**Background**
Steel fabricators weld long frames, girders and chassis by hand, because the work is too long for a fixed robot. We want to offer them an eight-axis column-and-boom welding robot that travels on a floor rail beside the work. We expect to build 60 a year. It is a mid-priced product: cost counts, but a stopped line costs the user more.

**Goals**
- Weld anywhere on work 9 m long and 3 m wide, with seams about 0.8 m above the floor and the torch pointing down.
- Carry 12 kg on a tool flange to ISO 9409-1-63-4-M6.
- Travel at 500 mm/s along the rail and 150 mm/s along the boom.
- Weld at 500 A, 60 % duty, from 250 kg wire drums, 520 mm across.
- Follow seams that lie a few millimetres off the drawing.

**Constraints**
- An overhead crane passes at 3.5 m; the standing structure stays below it.
- The bay is 14.5 m long, and a wall stands 1.2 m behind the rail's centreline. The arm may swing over the work.
- Nothing delivered may be longer than 4.5 m or heavier than 1.5 t.
- Supply is 380 V three-phase, fused at 63 A.
- The robot works inside the user's fence. Its two-channel stop circuit takes in the fence's guard switch and meets ISO 10218-1.
- Spatter, grinding dust and two-shift work are normal.

We have machining, sheet-metal, welding and paint shops, and regular suppliers of castings, forgings, mouldings, extrusions, printed parts, electronics and standard machine elements.

## Design

**Where the machine stands and what it carries**

The work is 9 m by 3 m, so two axes are plain travels: the column along the rail and a slide along the boom. Six more hang under the slide as an arm. The first question is whether the boom should also lift. A lifting boom would raise about 900 kg (boom 620, slide 50, arm 230, all estimates) and needs a guard against dropping it. With links of 850 and 1,010 mm the arm covers the height itself, so I fix the boom's underside at 2,785 mm.

The second question is where power source, cabinet and wire drum go. On the floor, their 20 mm robot cable and hoses would run in the rail's energy chain. At 7.5 diameters they need a bend radius of 150 mm, a loop 300 mm high, and there are only 236 mm between cross ties and carriage. So they ride along. The chain then holds mains, safety cable, work leads and gas, none over 13 mm, and a radius of 100 mm will do. With a wall behind, I stretch the platform along the rail, not backwards. The drum gets a shelf on the column's other side. A sheet-metal box with a hatch hangs on the column's back.

**A rail that is pulled up as well as pushed down**

With slide and arm fully out, the moment about the rail's centre is roughly (620 × 1.0 + 50 × 2.7 + 230 × 3.2) × 9.81 = 14.6 kN m. Over a gauge of 670 mm that is 22 kN, against 11 kN of carriage weight on each side. The rear guide is therefore lifted by 11 kN. Plain wheels would need hold-down rollers; profile guides hold both ways. I use size 45 with three blocks a side; the three in front share about 33 kN.

A one-piece rail would weigh about 2 t, and two halves would be 6 m long. Both break the delivery limits, so there are three sections of 3,996 mm, each four racks long. Half racks at the ends make a rack bridge each splice. Eight M16 screws and two dowels join each pair of sections. The beams are 150 × 210 × 10 mm hollow section. Guide seats are welded on first and ground afterwards, because welding moves them. Sheet covers roof over the guides against spatter. The rack lies 23 mm inside their edge and stays open from above.

The moving mass is about 2,450 kg with a full drum. At 1.3 m/s² it needs 3.2 kN. A 3 kW motor, a 20:1 gearbox and a 20-tooth module 3 pinion give 9.55 × 20 / 0.03 = 6.4 kN before losses, which I rate at 5 kN, and 500 mm/s is about 3,200 rpm at the motor. Stopping takes 0.5² / (2 × 1.3) = 96 mm, so the limit switches act 150 mm before the buffers. A run into a buffer with the torque off is ½ × 2,450 × 0.5² = 306 J, and the motor's rotor adds about ½ × 0.0017 × 333² = 94 J. The buffer takes just 400 J, so it must be a size larger.

**Column and boom**

The column is two bent halves of 10 mm plate, 480 × 584 mm, welded round diaphragms. The boom is a box 400 × 380 × 10 mm. Slide, arm and payload weigh 2.9 kN. With the slide right out, the boom alone bends 0.21 mm if it is held only at the column's face. A brace that meets it about 450 mm from that face brings this to 0.13 mm, so I fit one.

The arm's cables must leave the boom wherever the slide stands. A chain outside would hang in the spatter. I put it inside the box and let a mast on the slide reach up through a 70 mm slot in the floor. That length is folded in two halves; the rest is sawn hollow section. Four size 35 blocks carry the slide. With the arm stretched, the worst sees about 4 kN. The 1.2 kW boom drive gives 3 kN where accelerating the slide takes a few hundred newtons. It uses the same type of motor as J3, and the same type of rack and pinion as the rail.

**An arm with its middle left open**

Robot cable, welding cable, hoses and wire conduit pass down through J1. Its motor therefore stands 100 mm off the axis and drives a hollow reducer through a 24:76 spur pair. J4 is hollow in the same way. At J6 a motor on the axis would block the torch cable, so a belt, a bevel pair and a side shaft take the drive round a 40 mm bore.

| Axis | Static need at 12 kg | Rated |
|---|---|---|
| J2 | 1,030 N m, arm level and straight | 1,140 |
| J3 | 320 N m | 400 |
| J4 | 40 N m | 76 |
| J5 | 37 N m | 40 |
| J6 | 12 kg up to 127 mm off its axis | 15 |

The payload's centre is taken 300 mm from the wrist centre. J1 needs no torque to hold the arm up; its peak of 2,450 N m brings an arm of about 180 kg m² to 203°/s in roughly 0.3 s.

J2 settles the materials. Base, turret and upper arm are ductile iron. Elbow and forearm are A356: a forearm casting of about 10 kg would weigh 26 kg in iron and add 16 × 1.5 × 9.81 = 235 N m, more than J2 has in hand. All are sand cast, since 60 a year will not repay dies. Walls get draft, and bearing seats are milled afterwards. The wrist is milled from aluminium, because it has many close bores and little bulk.

I build this arm from bought reducers, servo motors and bearings. I have not costed it against a complete bought arm, and that should be done before patterns are ordered.

**Welding current, stops and cables**

Feeder and torch are insulated from the arm, so the return current cannot cross a bearing. A structured-light camera beside the torch finds the seam. A stop drops the welding contactor at once while the controller brakes the axes; the brakes close after 0.5 s and torque goes after 0.6 s. The guard switch plugs into a stop station at the rail's end.

**Building and servicing it**

The rail is joined, levelled on shims, anchored and grouted. Then come guides, racks, carriage, column, and the boom with its slide. The arm is built from the turret outward and bolted under the slide. Platform, equipment, cables and covers follow. The rail motor lifts out through a lid in the deck. With their covers off, the rail, boom, J2 and J3 motors each come out with four screws. The brakes sit in these motors, so the arm would drop as J2's or J3's is drawn: the manual has it slung or propped before their screws are loosened. Two lubricators feed the blocks and racks.

**Check against the brief**

- Work area: met. Between switches the carriage travels 10.3 m and the J1 axis runs from 1,130 to 2,670 mm off the rail's centre. With the torch's neck plumb and its tip at 0.8 m, the wrist is 763 mm below J2 and reaches 150 + √(1,860² − 763²) = 1,846 mm. The band, 2,670 + 1,846 − 1,130 mm, is 3.39 m wide; with the nozzle plumb it is wider still.
- Payload: not shown yet. Static torque stays within the ratings, by estimated masses, if its centre stays within 300 mm of the wrist centre and 127 mm of the J6 axis. J2 and J5 have about 10 % in hand or less, J6 none; true masses and the torque and heat at full speed have to be worked out, then tested.
- Tool flange: met, four M6 on a 63 mm circle.
- Speeds: met. The rail's motor turns at 3,200 of 5,000 rpm, the boom's at 0.15 / 0.03 × 40 × 9.55 = 1,910 of 6,000, and both have the force.
- 500 A at 60 % duty: source and torch are bought for it, but the cables aren't shown to carry it. Each 35 mm² work lead takes 250 × √0.6 = 194 A r.m.s.; heating of the cables in the chains is to be worked out, then tested.
- Wire drum: met. The shelf has 528 mm between its rims. A full drum pulls each upper M10 screw with about 2.45 × 0.38 / 0.145 / 2 = 3.2 kN, a tenth of its proof load.
- Seam following: to be tested.
- Height: met, 3,165 mm. With J2 far forward beside the boom the arm itself can rise higher, so the controller's work space ends below the crane.
- Bay: met for carriage and platforms, which sweep 12.96 m and reach 1,037 mm behind the centreline; missed for the arm. Arm and torch reach about 2.8 m from the J1 axis, so near the rail's ends and beside the column they could pass the bay's limits; only the controller's work space prevents that. A fault there could put the arm through the fence or into the crane, so before release the robot needs safety-rated position limits that stop it short of fence, wall and crane. Which axes they must watch, how far the arm runs on once they trip, and whether they take other encoders and drives has still to be worked out. The model doesn't have these limits yet.
- Delivery: met. The longest rigid piece is 4.0 m; a rail section weighs about 0.7 t.
- Supply: open. Rated load is 36 A for welding, 22 A for the drives and about 1 A for the controls, 59 A of 63. That is close to the fuse, so the cycle with its short peaks has to be set against the fuse's curve, then tested.
- Stop circuit: laid out in two channels; its performance level is to be calculated and the circuit tested against ISO 10218-1.
- Spatter, dust and two shifts: to be tested, and the life of guides and reducers calculated. The rail's rack is open from above and needs a scraper ahead of the pinion, which isn't in the model yet.
- Cost: not costed; the parts list must be priced before release.

Some weak spots stay open. Under the boom J2 must stop at 105°, and by the brace at 90°; only the controller keeps forearm and torch off boom and column, so the safety-rated limits must cover these too. J2's peak torque on its stop is 2,970 / 0.136 = 21.8 kN, which at 23 mm bends the 20 mm pin to 640 N/mm², so the pin is hardened. The blow isn't in that sum: at 203°/s the arm carries roughly ½ × 150 × 3.5² = 0.9 kJ and the motor's rotor about 0.2 kJ more. A stop that absorbs both has yet to be designed, and J1 and J3 need the same. The J4 spur pair runs at 20 m/s at full speed with lapped, not ground, teeth. That is too fast for them in grease, so J4 must be slowed, or get ground teeth and a lubricant for that speed, before noise and heat are tested. The J6 motor also has to turn whenever J5 does.

design.py (build123d, millimetres) builds the pieces and their assembly, and ends with product, the parts list, where each made piece names the folder of its shop programs. Its other words: bodies: what moves as one, the first standing still; joins: how the copies of a body hold; joints: a tree, each at 0 in the pose drawn; stops: copies that meet at the end of a range; couples: gears, screws, belts and cables; cables: drawn only; order: each copy with the way it comes from, and how far; show: about six seconds of the product at work; stands: false if it is held, hung or bolted down; mounted: what a wall, door or bench holds; carries: the load of its use; yearly: how many are made in a year; spec: the ratings, loads, sizes and flows of such a product; drives: what moves each axis; tools: tool points with their payload. Part 1 of 7:

FILE: design.py
"""Eight-axis arc welding robot: a column on a floor rail, a boom with a slide, and a hanging six-axis arm."""

import math
from bisect import bisect
from collections import namedtuple
from dataclasses import dataclass
from functools import cache
from itertools import accumulate, pairwise

from build123d import *


X, Y, Z = Vector(1, 0, 0), Vector(0, 1, 0), Vector(0, 0, 1)  # along the boom, along the rail, up
CUT = Mode.SUBTRACT
SIDES = (1, -1)

# Screws, keys and fits
PITCH = {3: 0.5, 4: 0.7, 5: 0.8, 6: 1, 8: 1.25, 10: 1.5, 12: 1.75, 16: 2, 20: 2.5}  # ISO 261 coarse
CLEARANCE = {3: 3.4, 4: 4.5, 5: 5.5, 6: 6.6, 8: 9, 10: 11, 12: 13.5, 16: 17.5, 20: 22}  # ISO 273 medium
COUNTERBORE = {3: 6.5, 4: 8.5, 5: 10.5, 6: 11.5, 8: 14.5, 10: 18, 12: 19.5, 16: 26, 20: 33}
CAP_HEAD = {3: (5.5, 2.5), 4: (7, 3), 5: (8.5, 4), 6: (10, 5), 8: (13, 6), 10: (16, 8), 12: (18, 10), 16: (24, 14), 20: (30, 17)}  # ISO 4762: across, key
BUTTON_HEAD = {3: (5.7, 1.65, 2), 4: (7.6, 2.2, 2.5), 5: (9.5, 2.75, 3), 6: (10.5, 3.3, 4), 10: (17.5, 5.5, 6)}  # ISO 7380: across, high, key
SCREW_STANDARD = {"Cap": "ISO4762", "Button": "ISO7380", "Set": "ISO4026"}
KEY = {14: (5, 2), 19: (6, 2.5), 22: (6, 2.5), 32: (10, 3), 45: (4, 1.5)}  # DIN 6885 by shaft: wide, proud; the hollow 45 takes a small key
PRESS, SNUG, SLIP, LEAD_IN = 0.06, 0.01, 0.04, 0.5  # interference of a pressed shaft, of a keyed hub or bearing ring; a pilot's play; the chamfer on all
SHEET, VENT_D, FIXTURE_HOLE, REAMING_STOCK, GLUE_GAP, BACKLASH, KEY_ROOM = 2, 12, 7, 0.25, 0.06, 0.12, 0.3
MILLED_PLAY = 0.1  # on pilots too wide for the boring head; a motor centres on its reducer before it is tightened
CLINCH_NUT = (5.4, 7.9, 2)  # M4: hole, across, proud
LONG_BEND_R = 5  # the folds of covers, trays, skirts and collar
LONG_SLOT_PLAY = 1.5  # rail covers and skirts are slotted lengthwise under their screws' heads
GROUND = 0.5
Circlip = namedtuple("Circlip", "shaft t groove slot wide lug lug_w hole gap")
SHAFT_CLIP, SLEEVE_CLIP = Circlip(10, 1, 9.6, 1.1, 1.8, 3.3, 3, 1.5, 2.4), Circlip(45, 1.75, 42.5, 1.85, 4.7, 6.7, 5, 2.5, 5.6)  # DIN 471
GREASE_PLUG, ZERO_HOLE_D, NOZZLE = (10, 8), 6, (14, 9, 6)  # DIN 906 M10 x 1; for the mastering gauge; across, high, thread

# Racks and pinions of both travel axes
MODULE, RACK_TEETH, RACK_SIZE, RACK_HOLE_H = 3, 106, 29, 10
RACK_PITCH = math.pi * MODULE
RACK_L = RACK_TEETH * RACK_PITCH
RACK_HOLE_PITCH = RACK_L / 8
RACK_DOWEL, RACK_DOWEL_HALF = (8, 50), 215  # ISO 2338, each way from a half rack's middle
PINION_TEETH, PINION_W, PINION_WASHER, SHAFT_THREAD = 20, 30, (40, 5), (12, 28)  # the shaft's centre hole is DIN 332 DS M12
PINION_R = MODULE * PINION_TEETH / 2

# Rail: three sections, each four racks long
SECTION, RAIL_MID = 4 * RACK_L, -2075
SECTIONS = [RAIL_MID + k * SECTION for k in (-1, 0, 1)]
RAIL_START, RAIL_END = RAIL_MID - 1.5 * SECTION, RAIL_MID + 1.5 * SECTION
RAIL_HALF, BEAM_W, BEAM_H, BEAM_WALL, BEAM_R, BEAM_LOW = 415, 150, 210, 10, 15, 24
BEAM_TOP, RAIL_INSIDE = BEAM_LOW + BEAM_H, RAIL_HALF - BEAM_W
FOOT_PITCH, FOOT_W, FOOT_OUT, FOOT_H, FOOT_NOSE, FOOT_T, FOOT_R = 925, 155, 98, 100, 58, 10, 12
FEET = [RAIL_MID + k * FOOT_PITCH for k in range(-6, 7)]
PAD_L, PAD_W, PAD_T, PAD_SHIFT, ANCHOR_D = 245, 130, 10, -12, 22
TIE_W, TIE_H, TIE_WALL, TIE_TOP = 100, 50, 5, 92
SPLICE_T, SPLICE_LOW, SPLICE_TOP, SPLICE_NOTCH, END_PLATE_TOP = 20, 40, 218, 125, 395
SEAT_T, SEAT_OUT, FRONT_SEAT_W, REAR_SEAT_W = 25 - GROUND, 370, 70 - GROUND, 120 - GROUND  # guides and racks are set from the ground outer edge
SEAT_TOP, GAUGE = BEAM_TOP + SEAT_T, 335
COVER_L, COVER_TOP, COVER_IN, COVER_LIP, COVER_FOOT = 3 * RACK_L, 408, 293, 17, 374
COVERS = [RAIL_MID + (k - 1.5) * COVER_L for k in range(4)]
COVER_SCREW_X, COVER_SCREWS, ACCESS_D = 391, [RAIL_START + (k + 0.5) * RACK_L for k in range(12)], 13
TRAY_W, TRAY_H, TRAY_L, TRAY_SCREW_X, TRAY_SPACER = 200, 80, 3 * FOOT_PITCH, 75, (12, 30)
TRAYS = [30 + (k + 0.5) * TRAY_L for k in range(2)]  # each way from the middle: the chain lies in one pair, and its upper run glides on in the other, raised pair
CHAIN_HALF, CHAIN_LINK, CHAIN_ANCHOR, CHAIN_ANCHOR_Y = 82, 28, (190, 30, 36), 110
CHAIN_LANES = {"work 0": (-54, 13), "work 1": (-40, 13), "gas": (-27, 10), **{f"mains {k}": (11 * k - 14, 10) for k in range(4)}, "safety": (30, 10)}  # x, diameter
STOP_STATION, STOP_STATION_Z = (140, 100, 70), 260
RAIL_RACK_X = -270  # the racks' backs
RAIL_RACKS = [RAIL_START + k * RACK_L for k in range(1, 12)]  # between two half racks, so that a rack bridges each splice

# Profile guides (ISO 12090)
Guide = namedtuple("Guide", "w h pitch screw sink height gap block_w block_l steel_l along across thread deep")
GUIDE_45 = Guide(45, 38, 105, 12, 17, 70, 9.5, 86, 171, 129, 80, 60, 10, 17)
GUIDE_35 = Guide(34, 29, 80, 8, 12, 55, 7.5, 70, 138, 106, 72, 50, 8, 12)
Buffer = namedtuple("Buffer", "d h stud stud_l")
RAIL_BUFFER, BOOM_BUFFER, J1_BUFFER = Buffer(80, 63, 12, 20), Buffer(40, 30, 8, 12), Buffer(20, 6, 6, 10)
SWITCH_D, RAIL_SWITCH_L, BOOM_SWITCH_L, SWITCH_GAP = 12, 66, 36, 2  # each is passed sideways; its thread sets the gap
RAIL_OVERRUN, BOOM_OVERRUN, SWITCH_CAM, SWITCH_CAM_TOP, SWITCH_ARM = 150, 30, (20, 30), 295, (90, 30, 6)

# Servo motors, each with brake and absolute encoder; those without sockets have flying leads with keyed plugs
Motor = namedtuple("Motor", "frame flange body cap_d cap_l pilot pilot_h circle screw shaft shaft_l plug")
MOTOR_130 = Motor(130, 12, 195, 94, 50, 110, 5, 145, 8, 22, 55, 30)
MOTOR_80 = Motor(80, 8, 130, 66, 30, 70, 3, 90, 5, 19, 35, 0)
MOTOR_60 = Motor(60, 6, 100, 54, 25, 50, 3, 70, 4, 14, 30, 0)

# Gear units
Planetary = namedtuple("Planetary", "d length pilot circle screw shaft shaft_l motor ratio")
RAIL_GEARBOX = Planetary(115, 118, 80, 100, 8, 32, 54, MOTOR_130, 20)  # its peak of 9000 N bends the shaft to 120 N/mm2
BOOM_GEARBOX = Planetary(90, 95, 62, 78, 6, 32, 54, MOTOR_80, 40)
Reducer = namedtuple("Reducer", "d flange circle count screw body depth out_z proud out_d out_circle out_count out_screw bore shaft in_d in_z in_circle in_screw ratio")
J1_UNIT = Reducer(250, 20, 231, 16, 10, 210, 35, 38, 8, 185, 150, 8, 12, 60, 68, 90, -45, 76, 5, 36.75)
J2_UNIT = Reducer(222, 20, 203, 16, 8, 184, 40, 42, 8, 160, 124, 8, 12, 0, 40, 40, -73, 0, 0, 141)
J3_UNIT = Reducer(159, 16, 145, 12, 6, 130, 32, 39, 8, 112, 82, 6, 10, 0, 30, 30, -64, 0, 0, 126)
J4_UNIT = Reducer(147, 11, 132, 12, 5, 115, 32.5, 25, 3, 97, 72, 8, 5, 36, 44, 64, -39.5, 56, 4, 50)
J5_UNIT = Reducer(95, 8, 84, 12, 3, 74, 25.5, 19, 3, 62, 46, 8, 4, 21, 26, 34, -31.5, 27.5, 3, 100)
Ring = namedtuple("Ring", "bore d w")
SLEEVE_BEARING, WRIST_BEARING, SHAFT_BEARING, PINION_BEARING = Ring(40, 52, 7), Ring(80, 100, 10), Ring(15, 28, 7), Ring(10, 19, 5)  # 6808, 6816, 6902, 6800
FLANGE_BEARING, NEEDLE_BEARING, TUBE_BUSH = Ring(60, 76, 8), Ring(10, 14, 10), Ring(35, 39, 10)  # crossed rollers 6008, HK 1010, ISO 3547
NEEDLES, NEEDLE_D, NEEDLE_CUP_T = 18, 1.5, 0.5
J1_SEAL, J2_SEAL, J3_SEAL, J4_SEALS, J6_SEALS = Ring(56, 80, 8), Ring(40, 62, 8), Ring(30, 47, 7), (Ring(40, 47, 4), Ring(48, 62, 8)), (Ring(45, 52, 4), Ring(65, 80, 8))  # DIN 3760; rear, front

# Carriage
CARRIAGE_HALF, CARRIAGE_Y, CARRIAGE_T, RAIL_BLOCKS = 378, (-750, 450), 30, (-650, -250, 340)
CARRIAGE_LOW, BLOCK_SEAT_X = SEAT_TOP + GUIDE_45.height - GROUND, 288
CARRIAGE_TOP, CARRIAGE_MID = CARRIAGE_LOW + CARRIAGE_T, CARRIAGE_LOW + CARRIAGE_T / 2
DRIVE_X, DRIVE_Y, DRIVE_WINDOW = RAIL_RACK_X + RACK_SIZE - MODULE + PINION_R, -428, 142
DRIVE_PLATE, DRIVE_PLATE_T, DRIVE_RECESS, DRIVE_SCREWS = (-70, 125, -120, 64), 30, 15, [(-45, -102), (102, -102), (102, 45)]
RAIL_SWITCH_X, RAIL_SWITCH_INSET, PUMP_AT, GREASE_WAY = 140, 60, (185, -560), (185, -505)
CABLE_WAY, LEAD_WAY, DRIVE_SETTING_D = 160, 14, 14.5

# Column
COLUMN_X, COLUMN_Y, COLUMN_T, COLUMN_R, COLUMN_TOP = 240, 292, 10, 12, 2785  # half sizes
FLANGE_X, FLANGE_Y, FLANGE_T = 290, 352, 25
COLUMN_LOW = CARRIAGE_TOP + FLANGE_T
SADDLE_T, SADDLE_PLAY, HEAD_T, DIAPHRAGM_T, DIAPHRAGM_WAY, DIAPHRAGMS = 40, 8, 25, 8, 300, (720, 1370, 2130)
HEAD_TOP = COLUMN_TOP - SADDLE_T
WELD_GAP = 0.5  # between each leg of a column half and the plates that go in between them
COLUMN_PORT, COLUMN_PORT_Z, WIRE_PORT_D, WIRE_PORT_Z = (216, 36), 630, 16, 1700
BRACE_W, BRACE_D, BRACE_WALL, BRACE_R, BRACE_ANGLE, BRACE_LOW = 238, 140, 6, 9, 55, 2018
BRACE_PAD_X, BRACE_PAD_HALF, BRACE_PAD_T = (580, 800), 178, 10
BRACE_Z = BRACE_LOW + BRACE_D / 2 / math.cos(math.radians(BRACE_ANGLE))
BRACE_L = (COLUMN_TOP - BRACE_PAD_T - BRACE_Z) / math.sin(math.radians(BRACE_ANGLE))
COLLAR_OUT, COLLAR_Z, COLLAR_T = 78, (1262, 1335, 1415, 1477, 1495), 1.5
BOX_BACK, BOX_LOW, BOX_TOP, BOX_HALF, BOX_CHAMFER, BOX_WALL_T = -1033, 1983, 2770, 283, 100, 4
BOX_MID, HATCH, HATCH_LAP = (BOX_LOW + BOX_TOP) / 2, 440, 30

# Boom
BOOM_X, BOOM_HALF, BOOM_H, BOOM_WALL, BOOM_R = (-932, 2947), 200, 380, 10, 22
BOOM_SLOT, BOOM_SLOT_HALF = (1000, 2810), 35  # in the floor, for the slide's cables; the box is closed at both its ends
BOOM_MID = COLUMN_TOP + BOOM_H / 2
CAP_T, CAP_SCREW_Y, CAP_SCREW_Z = 3, 180, (2848, 2995, 3142)
SKIRT_X, SKIRT_HALF, SKIRT_Z, SKIRT_LIP = (710, 800), 245, (2652, 2724, 2785, 2830), 25
SKIRT_SCREWS, SKIRT_SCREW_Z = [882 + 292 * k for k in range(8)], 2816
BOOM_CHAIN_R, BOOM_CHAIN_Y, BOOM_CHAIN_HALF, BOOM_CHAIN_LINK, BOOM_ANCHOR = 150, -108, 60, 20, (25, 140, 36, 6)  # the energy chain inside the boom
BOOM_LANES = {"boom encoder": (-45, 6), "boom motor": (-36, 8), "robot": (-20, 20), "hoses": (2, 20), "welding": (23, 18), "wire": (40, 7)}  # y, diameter
BOOM_ANCHOR_X, BOOM_ANCHOR_SCREWS = 1965, (-105, -55)
BOOM_PORTS, BOOM_PORT_D, SWITCH_PORTS, SWITCH_PORT_Y = [(-15, -40), (-15, 40), (45, 0)], 60, (810, 2915), 25
BOOM_GUIDE_X, BOOM_GAUGE, BOOM_SEAT_W, BOOM_SEAT_T = (870, 2930), 150, 50, 12 - GROUND
BOOM_GUIDE_L, BOOM_GUIDE_MID, BOOM_GUIDE_Z = BOOM_GUIDE_X[1] - BOOM_GUIDE_X[0], sum(BOOM_GUIDE_X) / 2, COLUMN_TOP - BOOM_SEAT_T
BOOM_RACK_START, BOOM_RACK_Y, BOOM_RACK_Z, RACK_SEAT = 820, 75, 2758, (20 - GROUND, 50)
BOOM_RACKS = [BOOM_RACK_START + (k + 0.5) * RACK_L for k in range(2)]
STOP_T, STOP_Y, STOP_H = 15, (112, 198), 105

# Slide
SLIDE_X, SLIDE_Y, SLIDE_T, SLIDE_BLOCKS, SLIDE_PORT, SLIDE_PUMP_AT = 200, 195, 25 - 2 * GROUND, 130, 70, (160, -38)
SLIDE_TOP = BOOM_GUIDE_Z - GUIDE_35.height
SLIDE_LOW, SLIDE_MID = SLIDE_TOP - SLIDE_T, SLIDE_TOP - SLIDE_T / 2
BRACKET_T, BRACKET_REACH, BRACKET_HALF, BRACKET_END, BRACKET_SCREWS = 20, 68, 52, -40, (-180, -140, -100, -60)
BRACKET_Y = BOOM_RACK_Y + PINION_W / 2 - BOOM_GEARBOX.shaft_l
MAST_X, MAST_T, MAST_HALF, MAST_ARM = 70, 15, 25, (-160, 35)
BOOM_PINION_Z = BOOM_RACK_Z - RACK_SIZE + MODULE - PINION_R

# Platform, shelf and what stands on them
TUBE, TUBE_WALL = 50, 4
PLATFORM_BACK, PLATFORM_END, PLATFORM_CHAMFER = -590, -1410, 40
DECK_Z, DECK_T, APRON_Z, APRON_STEP = 702, 6, (617, 740), (-956, -768)
FRAME_Z = DECK_Z - DECK_T - TUBE / 2
BEARERS, BEARER_END, JOISTS = (-550, 170), -1390, (-1355, -1000, -625, -COLUMN_Y - TUBE / 2)
POSTS, POST_FOOT = (-250, 35), (70, 140, 12)
HOOD_HALF, HOOD_LOW = 74, CARRIAGE_TOP + 15
MOTOR_PORT, MOTOR_PORT_SIZE, MOTOR_LID = (DRIVE_X - 17, DRIVE_Y), (174, 140), (186, 172)  # the rail motor lifts out through the deck
DECK_PORT, DECK_PORT_SIZE, WELDER_PORT, WELDER_PORT_SIZE = (20, -1110), (220, 130), (-410, -500), (150, 170)
SHELF_END, SHELF_HALF, SHELF_FLARE, SHELF_Z, SHELF_LEDGE, SHELF_CHAMFER = 924, 260, 120, (560, 643, 715), 6, 30  # takes a 250 kg wire drum, 520 across
SHELF_PLATE, SHELF_JOIST_Y, SHELF_JOIST_H, STRUT_X, STRUT_Z, STRUT_ANGLE = (215, 440, 8), 600, 80, 180, 492, 22
STRUT_L = (SHELF_JOIST_Y - TUBE / 2 - COLUMN_Y - SHELF_PLATE[2]) / math.cos(math.radians(STRUT_ANGLE))
STAND_AT, STAND_TUBE, STAND_TOP, STAND_PLATE, STAND_T, STAND_WAY = (160, -445), 70, 913, 130, 6, (-23, 0)
CABINET_X, CABINET_Y, CABINET_H, CABINET_FOOT, DOOR_D = (-195, 203), (-1360, -730), 550, 40, 21
CABINET_LOW, CABINET_MID = DECK_Z + CABINET_FOOT, sum(CABINET_Y) / 2
CABINET_W = CABINET_Y[1] - CABINET_Y[0]
CABINET_FEET, PANEL_X, PANEL_T = (-1290, -790), -165, 4
FANS, FAN_Z, FAN_WINDOW, FAN, FAN_D, FAN_PITCH, FITTING_T = (-85, 112), 1124, 122, 150, 25, 136, 7
SOCKETS, SOCKET_Z, SOCKET_WINDOW, SOCKET_PITCH = (68, 143), 845, (48, 106), 124
SIDE_HOLES = [(107, 957, 32), (99, 1237, 24), (144, 1237, 24), (-64, 1263, 11), (56, 1263, 11)]  # x, z, diameter
BUTTON_Y, BUTTON_Z, BUTTON_D, ISOLATOR_AT, ISOLATOR_PITCH = -1205, (1217, 1166), 22.3, (-1268, 1190), 48  # IEC 60947 22 mm holes
LOCK_Y, LOCK_SLOTS, LOCK_W, HINGES = -774, [(1062, 36), (1008, 58)], 18, (793, 1211)
ISOLATOR_HOLES, ISOLATOR = (12, 5), (60, 70)
DOOR_SWING, KNUCKLE_H, KEEPER, LOCK_SPINDLE, LOCK_BITE = 160, 5, (18, 400, 6), 10, 12
STOP_BUTTON_AT = (130, 1210)
POCKET_AT, POCKET_PITCH, POCKET = (-1028, 1109), 48, (230, 180, 16)  # inside the door, on two screws
Module = namedtuple("Module", "w h d")
SERVO_DRIVE, CONTROLLER, SUPPLY = Module(55, 190, 170), Module(110, 150, 120), Module(60, 150, 115)
RELAY, CONTACTOR, BREAKERS = Module(45, 150, 110), Module(55, 150, 105), Module(82, 162, 75)
DRIVE_ROW, DRIVE_SLOTS, LOWER_ROW = 1150, [-1268 + 66 * k for k in range(8)], 905
RESISTOR, RESISTOR_Y = Module(30, 190, 120), -755  # at the end of the drives' row
CONTROLLER_Y, SUPPLY_Y, RELAY_Y, CONTACTOR_Y, WELD_CONTACTOR_Y, BREAKERS_Y, BOARD_Y = -1268, -1179, -1122, -1068, -1009, -936, -821
EARTH_BAR, EARTH_BAR_AT, EARTH_STUD_H = (120, 12, 8), (-1040, 785), 12
ENTRIES = {  # through the cabinet's floor: x, y, diameter
    **{f"mains {k}": (34 + 14 * k, -1105, 10) for k in range(4)},
    "safety": (105, -1112, 10), "robot": (100, -1075, 20), "power source": (10, -1120, 16), "earth": (-40, -1080, 7), "interface": (-10, -1148, 6), "cleaner": (115, -1150, 6),
    "rail motor": (50, -1160, 10), "rail encoder": (65, -1160, 6), "boom motor": (78, -1145, 8), "boom encoder": (92, -1145, 6),
    **{f"limit {k}": (10 * k - 12, -1162, 4) for k in range(4)},
}
BOARD, BOARD_HOLES, BOARD_HOLE_D, STANDOFF_H = (140, 70, 1.6), (130, 60), 3.2, 10
BRAKE_CHANNELS, BRAKE_ROW, BOARD_INLET, BOARD_SIGNALS = [-40 + 13 * k for k in range(8)], -24, (-54, 22), (30, 22)  # the board's plugs
WELDER_AT, WELDER_W, WELDER_L, WELDER_H, WELDER_BEZEL = (-410, -1375), 320, 610, 760, 40

# Arm: axes
J1_X, J2_Z, SHOULDER, UPPER_ARM, ELBOW, FOREARM = 1888, 2326, 150, 850, 200, 990
J1 = Vector(J1_X, 0, J2_Z)
J2 = J1 + X * SHOULDER
J3 = J2 - Z * UPPER_ARM
J4 = J3 - Z * ELBOW
J5 = J4 + X * FOREARM
DRAFT = 2

# Arm base, from the slide's underside
BASE_FLANGE, BASE_BOLTS, BASE_DOWELS = (320, 360, 22), (130, 150), [(0, 166), (0, -166)]
BASE_H = 62
BASE_BELL = [(0, -1), (154, -1), (152, -40, 100), (146, -BASE_H), (0, -BASE_H)]
BASE_ROOM, BASE_FLOOR, BASE_WAY, J1_SEAL_DEEP = 105, -35, 70, J1_SEAL.w + 1
BASE_STOP = [(-169, (38, 44, 8), 92, 3), (-161, (32, 46, 7), 112, 1.5)]  # x, section, height, edge; the second is its toe behind the turret

# Turret, from the J1 axis at the height of J2
J1_SEAT, J1_MOTOR_Z, J1_OFFSET, J1_PAD_TOP = 274, 166, 100, 204
TURRET_DRUM = [(0, 190), (118, 196), (140, 208, 12), (147, 226), (147, 232), (143, 236), (145, 290), (0, 290)]
J1_BORES = [(252, 290, J1_SEAT), (J1_UNIT.body + MILLED_PLAY, J1_SEAT, 237), (164, 237, 204), (56 + GLUE_GAP, 204, 182), (52, 182, 172)]  # diameter, from, to
J1_MOTOR_BORES = [(MOTOR_130.pilot + MILLED_PLAY, J1_MOTOR_Z, 172), (60, 172, 238)]
J1_PAD = [(-170, 0), (-168, -69, 14), (-32, -69, 14), (-30, 0), (-32, 69, 14), (-168, 69, 14)]
TURRET_RIB, TURRET_RIB_HALF, J1_BUFFER_AT = [(130, 214, 4), (170, 226, 6), (170, 288, 4), (130, 288, 4)], 11, (158, 272)  # its buffers meet the base's stop
TURRET_LUGS = [([(-132, 208, 7), (-96, 208, 7), (-96, 250, 7), (-132, 250, 7)], 118), ([(12, 212, 8), (50, 212, 8), (50, 254, 8), (12, 254, 8)], 153)]  # sling pads, both sides
EAR_R, EAR_DEEP, J2_SEAT, J2_MOTOR_Y = 114, 132, 55, -30
EAR = [(30, 222, 8), (38, -EAR_R, 112), (SHOULDER + EAR_R, -EAR_R, 113), (SHOULDER + EAR_R, 48, 150), (196, 166, 120), (112, 222, 20)]
EAR_RECESS = [(-20, 191, 10), (-20, -140, 10), (128, -140, 10), (128, -102, 4), (252, -102, 101), (252, 45, 138), (187, 156, 103), (131, 191, 23)]
EAR_POCKET, EAR_POCKET_DEEP = [(48, 184, 10), (50, 72, 9), (112, 126, 50), (150, 126, 9), (138, 184, 12)], 54
EAR_SWEEP = [(-300, -55), (-40, -55, 250), (62, -76, 90), (112, -140), (-300, -140)]  # the rim's edge: up the slope of the ear, y
J2_BORES = [(J2_UNIT.body + MILLED_PLAY, J2_SEAT, 13), (150, 13, -8), (J2_SEAL.d, -8, -16), (50, -16, -25)]
J2_MOTOR_BORES = [(MOTOR_130.pilot + MILLED_PLAY, J2_MOTOR_Y, -24)]
J2_PINS, J3_PINS, STOP_PIN, STOP_PIN_DEEP, STOP_SLEEVE_D = (80, 165), (-17, 267), (20, 70), 40, 30  # degrees from x; J2's peak torque bends a hardened pin to 640 N/mm2
PIN_BOSS, J1_PORT, J2_PORT, J2_PORT_Y, J3_PORT_Y = (68, 40, 19), (-22, 140, 212), (112, -118), 2, 15
J1_LEVEL_PORT = (J1_PORT[0], 150, 226)  # on the far side: the air leaves by it until the teeth dip into the grease
HARNESS_BOX, HARNESS_BOX_AT, HARNESS_SCREW_Z = (70, 92, 90), (-125, 69, 141), 178
HARNESS_SOCKETS = [(71, -11, 32), (14, -32, 16), (36, -32, 12), (14, -8, 16), (36, -8, 12)]  # robot cable, J1, its encoder, J2, its encoder: y, z, diameter
J1_LANES = {"robot": (-11, 9), "welding": (12, 9), "hoses": (5, -12), "wire": (-12, -10)}  # in the J1 tube
SPUR_MODULE, J1_TEETH, J4_TEETH = 2, (24, 76), (33, 59)
J1_WHEEL_Z, J1_PINION_Z, J1_PINION_HUB, J1_TUBE = (216, 234), (196, 233), (42, 18), (56, 2, 182, 330)

# Upper arm, from J2: rows of distance down, half width, inner and outer face
ARM_FACE, ARM_BOSS, ARM_PARTING, ARM_BACK, ARM_FLOOR = 97, 91, 138, 182, 115
ARM_ROWS = [(-96, 96, 99, 180), (10, 95, 99, 180), (110, 81, 99, 180), (250, 72, 99, 176), (470, 67, 99, 168), (700, 64, 99, 166), (838, 71, 99, 170), (922, 72, 99, 170)]
ARM_ROOM_ROWS = [(50, 30, 122, 158), (95, 40, 120, 162), (175, 62, 110, 167), (260, 60, 109, 165), (470, 55, 108, 157), (680, 52, 108, 155), (760, 34, 119, 155), (820, 24, 122, 155)]
ARM_HUBS = [(0, J2_UNIT, 88, 148, ARM_BACK), (UPPER_ARM, J3_UNIT, 66, 103, 173)]  # down, reducer, boss radius, pocket, outer face
ARM_BLOCKS, ARM_BLOCK, ARM_CLAMPS, CLAMP_HALF, CLAMP_ROOM = (136, 749), (70, 24, 20), [(200, 182), (676, 172)], 70, 35
CONDUIT_D, CLAMP_LANES = 28, {"conduit": 19, "welding": -4, "hoses": -23}

# Elbow, from J3
J3_SEAT, J3_MOTOR_Y, J3_CAP_Y, J4_BACK, J4_SEAT, J4_FRONT, J4_OFFSET = 58, -12, -42, 57, 185, 208, 92
ELBOW_BARREL = [(0, J3_CAP_Y), (80, J3_CAP_Y, 6), (83, 0), (81, J3_SEAT), (0, J3_SEAT)]
ELBOW_DRUM = [(0, J4_BACK), (80, J4_BACK), (83, 110, 400), (80, J4_FRONT), (0, J4_FRONT)]
NECK_ROWS = [(0, -66, 74, -36, 52), (45, -52, 98, -38, 54), (85, -2, 132, -40, 55), (115, 40, 170, -46, 57), (140, 60, 196, -56, 61), (185, 64, 202, -72, 72)]  # down, back, front, near, far
NECK_ROOM_ROWS = [(70, 14, 96, -28, 42), (90, 26, 120, -30, 44), (115, 62, 146, -32, 45), (140, 92, 148, -30, 40), (170, 96, 144, -26, 30)]
GEAR_CASE = [(J4_BACK - 20, -48, 15), (122, -48, 15), (122, 48, 15), (J4_BACK - 20, 48, 15)]
GEAR_CASE_ROOM, GEAR_CASE_WALL = (21, 68, 8), 12  # cored out in front of the pinion: long, high, corner
GEAR_CASE_Y, FEEDER_LUG_Y, FEEDER_LUG = -142, J3_CAP_Y + 2, [(-62, -30, 10), (-62, -92, 12), (-24, -109, 12), (50, -109, 10), (50, -30, 10)]
J3_BORES = [(J3_UNIT.body + MILLED_PLAY, J3_SEAT, 24), (104, 24, 6), (J3_SEAL.d, 6, -1), (38, -1, -9)]
J3_MOTOR_BORES = [(114, J3_CAP_Y, J3_MOTOR_Y), (MOTOR_80.pilot, J3_MOTOR_Y, -8)]
J4_BORES = [(149, J4_FRONT, J4_SEAT), (J4_UNIT.body + MILLED_PLAY, J4_SEAT, 150)]
J4_ROOM, J4_GEAR_BORES, J4_PINION_BORES = (118, 90, 152), [(162, J4_BACK - 20, J4_BACK), (127, J4_BACK, 80), (J4_SEALS[1].d, 80, 88), (56, 88, 92)], [(75, J4_BACK, 80)]
ELBOW_PLUG, ELBOW_PADS, ELBOW_PANEL, ZERO_LUG = (60, -86), (92, 170), (148, 72, 44, 85), (18, 14, 86)
ELBOW_ENTRY, ELBOW_EXIT, J3_WAY = (114, -168, 32), (76, -100, 24), (18, -19)  # cable ways
GEAR_COVER_T, GEAR_COVER_HUB, GEAR_COVER_R, GEAR_COVER_W, J4_PORT_Z = 8, (62, 24), 78, 88, 50
GEAR_COVER_SCREWS = [(72, 0), (25, 67), (25, -67), (-45, 56), (-45, -56), (-128, 31), (-128, -31)]
J4_GEAR_X, J4_WHEEL_BORE, J4_KEY_L, SLEEVE_BEARING_X, J4_TUBE = (63, 77), SLEEVE_CLIP.shaft, 12, J4_BACK - SLEEVE_BEARING.w, (35, 1, 34, 226)
J4_SEAL_X, SLEEVE_BEARING_SEAT = SLEEVE_BEARING_X - 1 - J4_SEALS[0].w, SLEEVE_BEARING.d - 3 * SNUG
MOTOR_CAP_R, MOTOR_CAP_L, MOTOR_CAP_WALL, MOTOR_CAP_RIM, MOTOR_CAP_CIRCLE = (62.5, 59.5), 138, 4, 73, 135
J4_FLANGE_R, J4_FLANGE_T, FOREARM_CIRCLE = 78, 12, 128
FEEDER_X, FEEDER_Y, FEEDER_Z, FEEDER_BRACKET_T = (-271, -63), (-60, 88), (-318, -120), 5
FEEDER_PAD_T, FEEDER_PAD_LAP, FEEDER_BUSH_HOLE = 2, 5, 9  # pad and bushes insulate the feeder from the arm
FEEDER_BUSH, FEEDER_BUSH_COLLAR = Ring(6.4, 8.8, 6), (14, 2)
FEEDER_LEG_TOP, FEEDER_FOOT_Y, FEEDER_WINDOW_AT, FEEDER_WINDOW_Y = -52, 62, (-178, -208), -40
FEEDER_SOCKETS, FEEDER_SOCKET = {"welding": (-81, -262), "hoses": (-81, -292)}, (28, 12)  # on its far side
FEEDER_LEG_CURVE = [(-280, -96), (-125, -96, 130), (-68, -57, 5), (-48, -68), (-10, -86), (-10, -40), (-280, -40)]

# Forearm, from J5
FOREARM_BACK = J4_SEAT + J4_UNIT.out_z + J4_FLANGE_T - FOREARM
FOREARM_TUBE = [(0, FOREARM_BACK), (78, FOREARM_BACK), (76, -728, 50), (53, -690, 70), (51, -560, 900), (58, -412, 25), (79, -385, 40), (74, -325, 70), (24, -262), (0, -262)]
FOREARM_ROOM = [(0, FOREARM_BACK - 1), (44, FOREARM_BACK - 1), (44, -560), (50, -410, 30), (60, -380, 20), (58, -335, 30), (22, -290, 20), (22, -200), (0, -200)]
FORK = [(-403, 54, 18), (-394, -82, 38), (-230, -82, 600), (40, -53, 50), (56, 35, 22), (-60, 33, 300), (-255, 10, 170), (-335, 46, 90)]
FORK_HALF, FORK_GAP, FORK_ROOT, HUB_R, HUB_IN = 68, 52, -205, 56, 33
FOREARM_PADS = [(-662, -52, 28, 15), (-283, -81, 36, 20)]  # x, z, long, half width
WRIST_MOTORS, WRIST_MOTOR_Z, MOTOR_WINDOW = (-325, -260), -39, (132, 66)  # J5, J6
WINDOW_X = sum(WRIST_MOTORS) / 2
MOTOR_PLATE, MOTOR_PLATE_SCREWS = (162, 62, 4), (148, 20)
BOLT_POCKET, FOREARM_FLANGE_T = (76, 16, 6), 14
J5_FACE, TRUNNION_FACE = 30, -49
J5_SEAT = J5_FACE + J5_UNIT.out_z
J5_BORES = [(100, FORK_HALF, J5_SEAT - J5_UNIT.flange), (J5_UNIT.body, J5_SEAT - J5_UNIT.flange, HUB_IN - 1)]
WRIST_BEARING_Y = -56
WRIST_BEARING_BORES = [(WRIST_BEARING.d, -FORK_HALF, WRIST_BEARING_Y), (94, WRIST_BEARING_Y, 1 - FORK_GAP)]
BELT_COVER_H, BELT_COVER_WALL, BELT_LID_H, BELT_COVER_SEAT = 36, 4, 12, 21
BELT_COVER_SCREWS = [(-385, 34), (-306, 20), (-176, 11), (-190, -66), (-52, -51)]
BELT_PITCH, PULLEY_W, BELT_W, BELT_T, GROOVE_D, GROOVE_SINK = 3, 12, 9, 1.2, 2, 0.28  # HTD 3M
Belt = namedtuple("Belt", "motor_x y motor_teeth teeth")
J5_BELT, J6_BELT = Belt(WRIST_MOTORS[0], 75.5, 44, 44), Belt(WRIST_MOTORS[1], 85, 28, 54)  # only the motor's pulley has flanges, so the belt slides on

# Wrist and torch, from J5. J6 is driven round the side of the cable's way, in sealed rooms: belt, bevel pair, side shaft, wheel on the flange; 13.3 to 1
WRIST_TAIL, WRIST_R, WRIST_FRONT, WRIST_SLOT, WRIST_SLOT_END, WRIST_WAY = 42, 50, 95, 30, 70, 40
BEVEL_ROOM, BEVEL_CAP, WRIST_PORT_Y = [(60, TRUNNION_FACE, -17), (54, -17, 24)], (7, 1.5), -36
TRUNNION_CIRCLE, TRUNNION_OUT, TRUNNION_HOLLOW, TRUNNION_NOSE, SHAFT_BEARINGS_Y = 70, -69, -60, 40, (-67, -77)
Bevel = namedtuple("Bevel", "teeth mate toe back screw_z")
BEVEL_MODULE, BEVEL_FACE, BEVEL_BORE, BEVEL_WALL, BEVEL_PINION, BEVEL_WHEEL = 1.5, 6, 10, 4, Bevel(16, 24, 14, 27, 24), Bevel(24, 16, 10, 24, 20)  # 1.7 m/s at most
J6_MODULE, J6_TEETH, J6_BACKLASH, J6_WHEEL_X, J6_WHEEL_TAIL, J6_WHEEL_CIRCLE = 0.8, (17, 78), 0.02, (82, 92), 67, 52
SIDE_SHAFT_Y = -J6_MODULE * sum(J6_TEETH) / 2
J6_PINION_X, PINION_BEARINGS_X, NEEDLE_BEARING_X, KEEPER_Z = (81, 91), (69, 74), 36, 12.3
J6_BORES = [(FLANGE_BEARING.d, WRIST_FRONT, J6_WHEEL_X[1]), (70, J6_WHEEL_X[1], 78), (J6_SEALS[0].d, 78, 74), (J6_SEALS[0].bore + 2, 74, J6_WHEEL_TAIL - 1)]
SIDE_SHAFT_BORES = [(PINION_BEARING.d, WRIST_FRONT, PINION_BEARINGS_X[0]), (17, PINION_BEARINGS_X[0], 42), (NEEDLE_BEARING.d - 3 * SNUG, 42, 28)]
NOSE_END, NOSE_CIRCLE = 110, 90
CLAMP_GAP, NOSE_NIP = 0.2, 0.03  # the flange's bearing is squeezed: the tool flange ends so far short of the wheel, and the nose's seat is so much shallower than the ring
TOOL_X, TOOL_FLANGE_R, TOOL_FLANGE_T, TOOL_CIRCLE, TOOL_DOWEL, TOOL_DOWEL_DEEP = 125, 40, 14, 63, (6, 20), 8  # ISO 9409-1-63-4-M6, whose 40 pilot is the cable's way
TORCH_MOUNT_L, TORCH_INSULATOR_L, TORCH_CABLE_D = 140, 40, 25
SENSOR_BRACKET_T, SENSOR_BRACKET_R, SENSOR_BRACKET_HALF, SENSOR_BRACKET_Z, SENSOR_X, SENSOR_TOP, SENSOR_BLOCK = 6, 9, 47, (-62, 50), 308, -82, (60, 50)
TORCH_BEND_X, TORCH_ANGLE, TORCH_TIP = 630, 36, 165


# ---- Patterns and places


def grid(xs, ys, zs, origin=(0, 0, 0)):
    """Every point with one of these x, y and z; a single number stands for itself."""
    xs, ys, zs = ([v] if isinstance(v, (int, float)) else v for v in (xs, ys, zs))
    return [Vector(origin) + Vector(x, y, z) for x in xs for y in ys for z in zs]


def pair(half, middle=0):
    return middle - half, middle + half


def row(length, pitch, middle=0):
    count = int(length // pitch)
    return [middle + (k - (count - 1) / 2) * pitch for k in range(count)]


def guide_holes():
    """Along a rail guide, from a section's end to its middle."""
    return [(k + 0.5) * GUIDE_45.pitch for k in range(int(SECTION / 2 // GUIDE_45.pitch))]


def rack_holes(racks, middle=0):
    return row(racks * RACK_L + 1, RACK_HOLE_PITCH, middle)


def facing(origin, way, across=None):
    """A place whose z points this way, and whose x lies along the boom if it can."""
    return Location(Plane(origin, x_dir=across or (Y if abs(way.X) > 0.9 else X), z_dir=way))


def spot(place, x=0, y=0, z=0):
    return (place * Pos(x, y, z)).position


def circle(place, d, count, z=0, start=0.5):
    turns = [math.tau * (k + start) / count for k in range(count)]
    return [spot(place, d / 2 * math.cos(a), d / 2 * math.sin(a), z) for a in turns]


def both_sides(x, ys, z):
    return [Pos(side * x, y, z) * Rot(0, 0, 90 - 90 * side) for y in ys for side in SIDES]


def in_mesh(along):
    """The turn that puts a pinion's tooth into a gap when the rack starts so far from it."""
    return Rot(0, 0, math.degrees(along % RACK_PITCH / PINION_R))


ORIGIN = Vector(0, 0, 0)
ALONG_X, ALONG_Y = facing(ORIGIN, X), facing(ORIGIN, Y)
RAIL_DRIVE = facing((DRIVE_X, DRIVE_Y, CARRIAGE_LOW - DRIVE_RECESS), -Z, -X)
BOOM_DRIVE = facing((J1_X - SLIDE_X - BRACKET_REACH, BRACKET_Y, BOOM_PINION_Z), Y, Z)
RAIL_OUTPUT, BOOM_OUTPUT = RAIL_DRIVE * in_mesh(RAIL_START - DRIVE_Y), BOOM_DRIVE * in_mesh(BOOM_RACK_START - BOOM_DRIVE.position.X)
RAIL_MOTOR = RAIL_DRIVE * Pos(0, 0, -RAIL_GEARBOX.length)
BOOM_MOTOR = BOOM_DRIVE * Pos(0, 0, -BOOM_GEARBOX.length) * Rot(0, 0, 90)
J1_DRIVE, J1_MOTOR = Pos(J1 + Z * J1_SEAT), facing(J1 + (-J1_OFFSET, 0, J1_MOTOR_Z), Z, -Y)
J2_DRIVE, J2_MOTOR = facing(J2 + Y * J2_SEAT, Y, Z), facing(J2 + Y * J2_MOTOR_Y, Y, Z)
J3_DRIVE, J3_MOTOR = facing(J3 + Y * J3_SEAT, Y, -Z), facing(J3 + Y * J3_MOTOR_Y, Y, -Z)
J4_DRIVE, J4_MOTOR = facing(J4 + X * J4_SEAT, X), facing(J4 + (J4_BACK - GEAR_COVER_T, -J4_OFFSET, 0), X)
J5_DRIVE, J5_MOTOR = facing(J5 + Y * J5_SEAT, -Y), facing(J5 + (WRIST_MOTORS[0], FORK_HALF, WRIST_MOTOR_Z), Y)
J6_AXIS, J6_MOTOR = facing(J5, X), facing(J5 + (WRIST_MOTORS[1], -FORK_HALF, WRIST_MOTOR_Z), -Y, -X)
NEAR_PRONG, TOOL = facing(J5, -Y), facing(J5 + X * TOOL_X, X)
WELDER, CLEANER = Pos(*WELDER_AT, DECK_Z), Pos(*STAND_AT, STAND_TOP)
CABINET = Pos(0, CABINET_MID, CABINET_LOW)
DOOR_X = CABINET_X[1] + 1 + DOOR_D
BOARD_AT = facing((PANEL_X + STANDOFF_H, BOARD_Y, LOWER_ROW), X)
LOWER_MODULES = [(CONTROLLER, CONTROLLER_Y), (SUPPLY, SUPPLY_Y), (RELAY, RELAY_Y), (CONTACTOR, CONTACTOR_Y), (BREAKERS, BREAKERS_Y), (CONTACTOR, WELD_CONTACTOR_Y)]
J1_ROTOR, CROSS_SHAFT, SIDE_SHAFT = J1_MOTOR * Rot(0, 0, 180 / J1_TEETH[0]), NEAR_PRONG * Rot(0, 0, 180 / BEVEL_PINION.teeth), facing(J5 + Y * SIDE_SHAFT_Y, X)
BEVEL_PINION_AT = CROSS_SHAFT * Pos(0, 0, -SIDE_SHAFT_Y)
J1_PINION = J1_ROTOR * Pos(0, 0, J1_PINION_Z[0] - J1_MOTOR_Z)
PULLEYS = {"J5 rotor": J5_MOTOR * Pos(0, 0, J5_BELT.y - FORK_HALF), "J6 rotor": J6_MOTOR * Pos(0, 0, J6_BELT.y - FORK_HALF), "cross shaft": NEAR_PRONG * Pos(0, 0, J6_BELT.y)}
PINION_ENDS = {"rail pinion": RAIL_OUTPUT * Pos(0, 0, RAIL_GEARBOX.shaft_l), "boom pinion": BOOM_OUTPUT * Pos(0, 0, BOOM_GEARBOX.shaft_l)}
SPLICES = [y + SECTION / 2 for y in SECTIONS[:2]]
BOOM_ANCHORS = [Vector(x, BOOM_CHAIN_Y, COLUMN_TOP + BOOM_WALL + z) for x, z in ((BOOM_ANCHOR_X, 0), (J1_X + MAST_X + (MAST_T - BOOM_ANCHOR[0]) / 2, 2 * BOOM_CHAIN_R))]
RAIL_NOZZLE, BOOM_NOZZLE = Vector(DRIVE_X - PINION_R, GREASE_WAY[1], CARRIAGE_LOW - DRIVE_PLATE_T), Vector(J1_X + SLIDE_PUMP_AT[0], BOOM_RACK_Y, SLIDE_TOP)

# Two ports to each gear room, to fill and to drain it: mouth, way, depth
GREASE_PORTS = {
    "Turret": [(J1 + J1_LEVEL_PORT, Y, 76), (J1 + (J1_PORT[0], -J1_PORT[1], J1_PORT[2]), -Y, 66), (J1 + (J2_PORT[0], J2_PORT_Y, J2_PORT[1]), -Z, 60), (J2 + (EAR_R, J2_PORT_Y, 0), X, 42)],
    "Elbow": [(J3 + way * 82 + Y * J3_PORT_Y, way, 33) for way in (Z, -X)],
    "Gear cover": [(J4 + (J4_BACK - GEAR_COVER_T, 0, z), -X, GEAR_COVER_T) for z in pair(J4_PORT_Z)],
    "Wrist body": [(J5 + (0, WRIST_PORT_Y, side * WRIST_TAIL), Z * side, 14) for side in SIDES],
}
# Each joint is at its zero when the mastering gauge enters the reamed holes on both its sides: floor, way
ZERO_HOLES = {
    "Arm base": [(J1 + (-146, 0, 266), -X)],
    "Turret": [(J1 + (-134, 0, 266), -X), (J2 + (105, 40, 0), X)],
    "Upper arm": [(J2 + (88, 128, 0), X), (J3 + (-63, 128, 0), -X)],
    "Elbow": [(J3 + (-74, 40, 0), -X), (J4 + (J4_FRONT - 11, -79, 0), -Y)],
    "Forearm": [(J5 + (FOREARM_BACK + 11, -79, 0), -Y), (J5 + (52, -60, 10), X)],
    "Wrist nose": [(J5 + (104, -44, 10), X), (J5 + (102, 44, 0), Y)],
    "Tool flange": [(J5 + (118, 33, 0), Y)],
}
RAIL_SWITCHES = grid(RAIL_SWITCH_X, (CARRIAGE_Y[0] + RAIL_SWITCH_INSET, CARRIAGE_Y[1] - RAIL_SWITCH_INSET), CARRIAGE_LOW)


# ---- Screwed joints; every screw, buffer and switch goes in with medium thread locker


@dataclass(eq=False)
class Screws:
    """Screws at points on a joint's face. Their heads lie this way from it, one grip off; wall: the tapped piece is tapped through."""

    body: str
    points: list
    way: Vector
    d: int
    length: int
    grip: float
    wall: float = 0
    head: str = "Cap"

    @property
    def piece(self):
        return f"{self.head} screw M{self.d}x{self.length}"


def normal(place):
    return Plane(place).z_dir


def motor_screws(body, place, motor, length, wall=0):
    return Screws(body, circle(place, motor.circle, 4), -normal(place), motor.screw, length, motor.flange, wall)


def case_screws(body, place, unit, length):
    return Screws(body, circle(place, unit.circle, unit.count), normal(place), unit.screw, length, unit.flange)


def output_screws(body, place, unit, length, grip):
    return Screws(body, circle(place, unit.out_circle, unit.out_count, unit.out_z), normal(place), unit.out_screw, length, grip)


def input_screws(body, place, unit, length, grip):
    return Screws(body, circle(place, unit.in_circle, 4, unit.in_z), -normal(place), unit.in_screw, length, grip)

def cover_screws(body, points, way, d, length, grip, wall=0):
    return Screws(body, points, way, d, length, grip, wall, "Button")


def set_screw(body, hub, shaft, z, d, length):
    """Through a hub onto its shaft, from -x."""
    return Screws(body, [spot(hub, -shaft / 2, 0, z)], -Plane(hub).x_dir, d, length, length, head="Set")


def module_screws(modules, z):
    return [point for module, y in modules for point in grid(PANEL_X, y, pair(module.h / 2 + 8, z))]


RAIL_BLOCK_SPOTS = grid(pair(GAUGE), RAIL_BLOCKS, SEAT_TOP)
BOOM_BLOCK_SPOTS = grid(pair(SLIDE_BLOCKS, J1_X), pair(BOOM_GAUGE), BOOM_GUIDE_Z)
STAND_SCREWS = [grid(pair(50, STAND_AT[0]), pair(50, STAND_AT[1]), z) for z in (DECK_Z, STAND_TOP)]
SCREWS = {
    "splice": Screws("rail", grid((-225, -160, 160, 225), SPLICES, (120, 185)), Y, 16, 40, SPLICE_T, SPLICE_T),
    "rail guide": Screws("rail", grid(pair(GAUGE), [y for mid in SECTIONS for s in guide_holes() for y in pair(SECTION / 2 - s, mid)], SEAT_TOP), Z, 12, 40, GUIDE_45.h - GUIDE_45.sink, SEAT_T),
    "rail rack": Screws("rail", grid(RAIL_RACK_X + RACK_HOLE_H, rack_holes(12, RAIL_MID), SEAT_TOP), Z, 8, 35, 20, SEAT_T),
    "tray": cover_screws("rail", grid(pair(TRAY_SCREW_X), FEET[7::3] + FEET[9::3], TIE_TOP), Z, 5, 8, SHEET, TIE_WALL),
    "raised tray": cover_screws("rail", grid(pair(TRAY_SCREW_X), FEET[:6:3] + FEET[2:6:3], TIE_TOP), Z, 5, 40, TRAY_SPACER[1] + SHEET, TIE_WALL),
    "fixed anchor": Screws("rail", grid(pair(TRAY_SCREW_X), RAIL_MID, TIE_TOP), Z, 5, 45, CHAIN_ANCHOR[2], TIE_WALL),
    "moving anchor": Screws("carriage", grid(pair(TRAY_SCREW_X), CHAIN_ANCHOR_Y, CARRIAGE_LOW), -Z, 5, 45, CHAIN_ANCHOR[2]),
    "stop station": Screws("rail", grid(pair(STOP_STATION[0] / 2 + 8), RAIL_START, STOP_STATION_Z), -Y, 6, 16, 3, SPLICE_T),
    "rail cover": cover_screws("rail", grid(pair(COVER_SCREW_X), COVER_SCREWS, BEAM_TOP), Z, 6, 10, SHEET, BEAM_WALL),
    "rail block": Screws("carriage", [p for at in RAIL_BLOCK_SPOTS for p in grid(pair(GUIDE_45.across / 2), pair(GUIDE_45.along / 2), GUIDE_45.height, at)], Z, 10, 45, CARRIAGE_T - GROUND),
    "rail gearbox": Screws("carriage", circle(RAIL_DRIVE, RAIL_GEARBOX.circle, 4), -Z, 8, 25, DRIVE_PLATE_T - DRIVE_RECESS),
    "drive plate": Screws("carriage", [Vector(DRIVE_X + x, DRIVE_Y + y, CARRIAGE_LOW) for x, y in DRIVE_SCREWS], Z, 12, 50, CARRIAGE_T, DRIVE_PLATE_T),
    **{body: Screws(body, [spot(end, z=-1)], normal(end), 12, 25, PINION_WASHER[1] + 1) for body, end in PINION_ENDS.items()},
    "rail motor": motor_screws("carriage", RAIL_MOTOR, MOTOR_130, 25),
    "pump": Screws("carriage", grid(pair(62), 0, CARRIAGE_TOP, (*PUMP_AT, 0)), Z, 6, 16, 4),
    "column foot": Screws("carriage", grid(pair(264), (-240, -80, 80, 240), CARRIAGE_TOP) + grid(pair(100), pair(322), CARRIAGE_TOP), Z, 20, 50, FLANGE_T, CARRIAGE_T),
    "column head": Screws("carriage", grid(row(420, 70), pair(240), HEAD_TOP), Z, 20, 40, 19, HEAD_T),
    "brace": Screws("carriage", grid((625, 765), pair(152), COLUMN_TOP), -Z, 10, 20, BRACE_PAD_T, BOOM_WALL),
    "boom guide": Screws("carriage", grid(row(BOOM_GUIDE_L, GUIDE_35.pitch, BOOM_GUIDE_MID), pair(BOOM_GAUGE), BOOM_GUIDE_Z), -Z, 8, 25, GUIDE_35.h - GUIDE_35.sink, BOOM_SEAT_T),
    "boom rack": Screws("carriage", grid(rack_holes(2, BOOM_RACK_START + RACK_L), BOOM_RACK_Y + RACK_SIZE / 2, BOOM_RACK_Z - RACK_HOLE_H), -Y, 8, 35, 20, RACK_SEAT[0]),
    "boom anchor": Screws("carriage", grid(BOOM_ANCHOR_X + BOOM_ANCHOR[0] / 2, BOOM_ANCHOR_SCREWS, BOOM_ANCHORS[0].Z), -Z, 6, 16, BOOM_WALL, BOOM_ANCHOR[3]),
    "front cap": cover_screws("carriage", grid(BOOM_X[1], pair(CAP_SCREW_Y), CAP_SCREW_Z), X, 5, 10, CAP_T, DIAPHRAGM_T),
    "rear cap": cover_screws("carriage", grid(BOOM_X[0], pair(CAP_SCREW_Y), CAP_SCREW_Z), -X, 5, 10, CAP_T, DIAPHRAGM_T),
    "near skirt": cover_screws("carriage", grid(SKIRT_SCREWS, -BOOM_HALF, SKIRT_SCREW_Z), -Y, 5, 10, SHEET, BOOM_WALL),
    "far skirt": cover_screws("carriage", grid(SKIRT_SCREWS, BOOM_HALF, SKIRT_SCREW_Z), Y, 5, 10, SHEET, BOOM_WALL),
    "front collar": cover_screws("carriage", grid(COLUMN_X, (-230, -36, 36, 230), COLLAR_Z[4] - 7), X, 4, 8, COLLAR_T, COLUMN_T),
    "rear collar": cover_screws("carriage", grid(-COLUMN_X, (-230, -36, 36, 230), COLLAR_Z[4] - 7), -X, 4, 8, COLLAR_T, COLUMN_T),
    "near collar": cover_screws("carriage", grid(pair(150), -COLUMN_Y, COLLAR_Z[4] - 7), -Y, 4, 8, COLLAR_T, COLUMN_T),
    "far collar": cover_screws("carriage", grid(pair(150), COLUMN_Y, COLLAR_Z[4] - 7), Y, 4, 8, COLLAR_T, COLUMN_T),
    "rear box": Screws("carriage", grid(-COLUMN_X, pair(170), pair(170, BOX_MID)), -X, 10, 16, BOX_WALL_T, COLUMN_T),
    "hatch": cover_screws("carriage", grid(BOX_BACK, pair((HATCH + HATCH_LAP) / 2), pair(200, BOX_MID)), -X, 4, 6, SHEET),
    "post": Screws("carriage", grid(POSTS, pair(52, JOISTS[2]), CARRIAGE_TOP), Z, 10, 30, POST_FOOT[2], CARRIAGE_T),
    "platform": Screws("carriage", grid((-90, 110), -COLUMN_Y, FRAME_Z), -Y, 10, 16, TUBE_WALL, COLUMN_T),
    "earth": Screws("carriage", [Vector(-125, -COLUMN_Y, COLUMN_PORT_Z)], -Y, 8, 12, 0, COLUMN_T),
    "shelf": Screws("carriage", grid(pair(120), COLUMN_Y, (465, 610)), Y, 10, 20, SHELF_PLATE[2], COLUMN_T),
    "stand": Screws("carriage", STAND_SCREWS[0], Z, 6, 12, STAND_T, DECK_T),
    "cleaner": Screws("carriage", STAND_SCREWS[1], -Z, 6, 16, STAND_T),
    "welder": Screws("carriage", grid(pair(90), (-12, WELDER_L + 12), 0, WELDER.position), Z, 6, 12, 5.5, DECK_T),
    "motor lid": cover_screws("carriage", grid(pair(70), pair(78), DECK_Z, (*MOTOR_PORT, 0)), Z, 5, 8, SHEET, DECK_T),
    "cabinet": Screws("carriage", grid((-110, 110), CABINET_FEET, DECK_Z), Z, 6, 10, TUBE_WALL, DECK_T),
    "modules": cover_screws("carriage", module_screws([*((SERVO_DRIVE, y) for y in DRIVE_SLOTS), (RESISTOR, RESISTOR_Y)], DRIVE_ROW) + module_screws(LOWER_MODULES, LOWER_ROW), X, 4, 8, 3, PANEL_T),
    "board": Screws("carriage", grid(0, pair(BOARD_HOLES[0] / 2), pair(BOARD_HOLES[1] / 2), BOARD_AT.position), X, 3, 6, BOARD[2]),
    "earth bar": Screws("carriage", grid(PANEL_X, pair(50, EARTH_BAR_AT[0]), EARTH_BAR_AT[1]), X, 4, 12, EARTH_BAR[2], PANEL_T),
    "fan": cover_screws("carriage", [Vector(x - s * FAN_PITCH / 2, CABINET_Y[0] + SHEET, FAN_Z + s * FAN_PITCH / 2) for x in FANS for s in SIDES], -Y, 4, 8, SHEET),
    "socket": cover_screws("carriage", grid(SOCKETS, CABINET_Y[0] + SHEET, pair(SOCKET_PITCH / 2, SOCKET_Z)), -Y, 4, 8, SHEET),
    "hinge": cover_screws("carriage", grid(CABINET_X[1] - 13, CABINET_Y[0], [z for mid in HINGES for z in pair(12, mid)]), -Y, 4, 8, 4),
    "main switch": cover_screws("door", grid(DOOR_X - SHEET, *(pair(ISOLATOR_PITCH / 2, v) for v in ISOLATOR_AT)), X, 4, 10, SHEET),
    "plan pocket": cover_screws("door", grid(DOOR_X - SHEET, pair(POCKET_PITCH / 2, POCKET_AT[0]), POCKET_AT[1]), X, 4, 8, SHEET, 6),
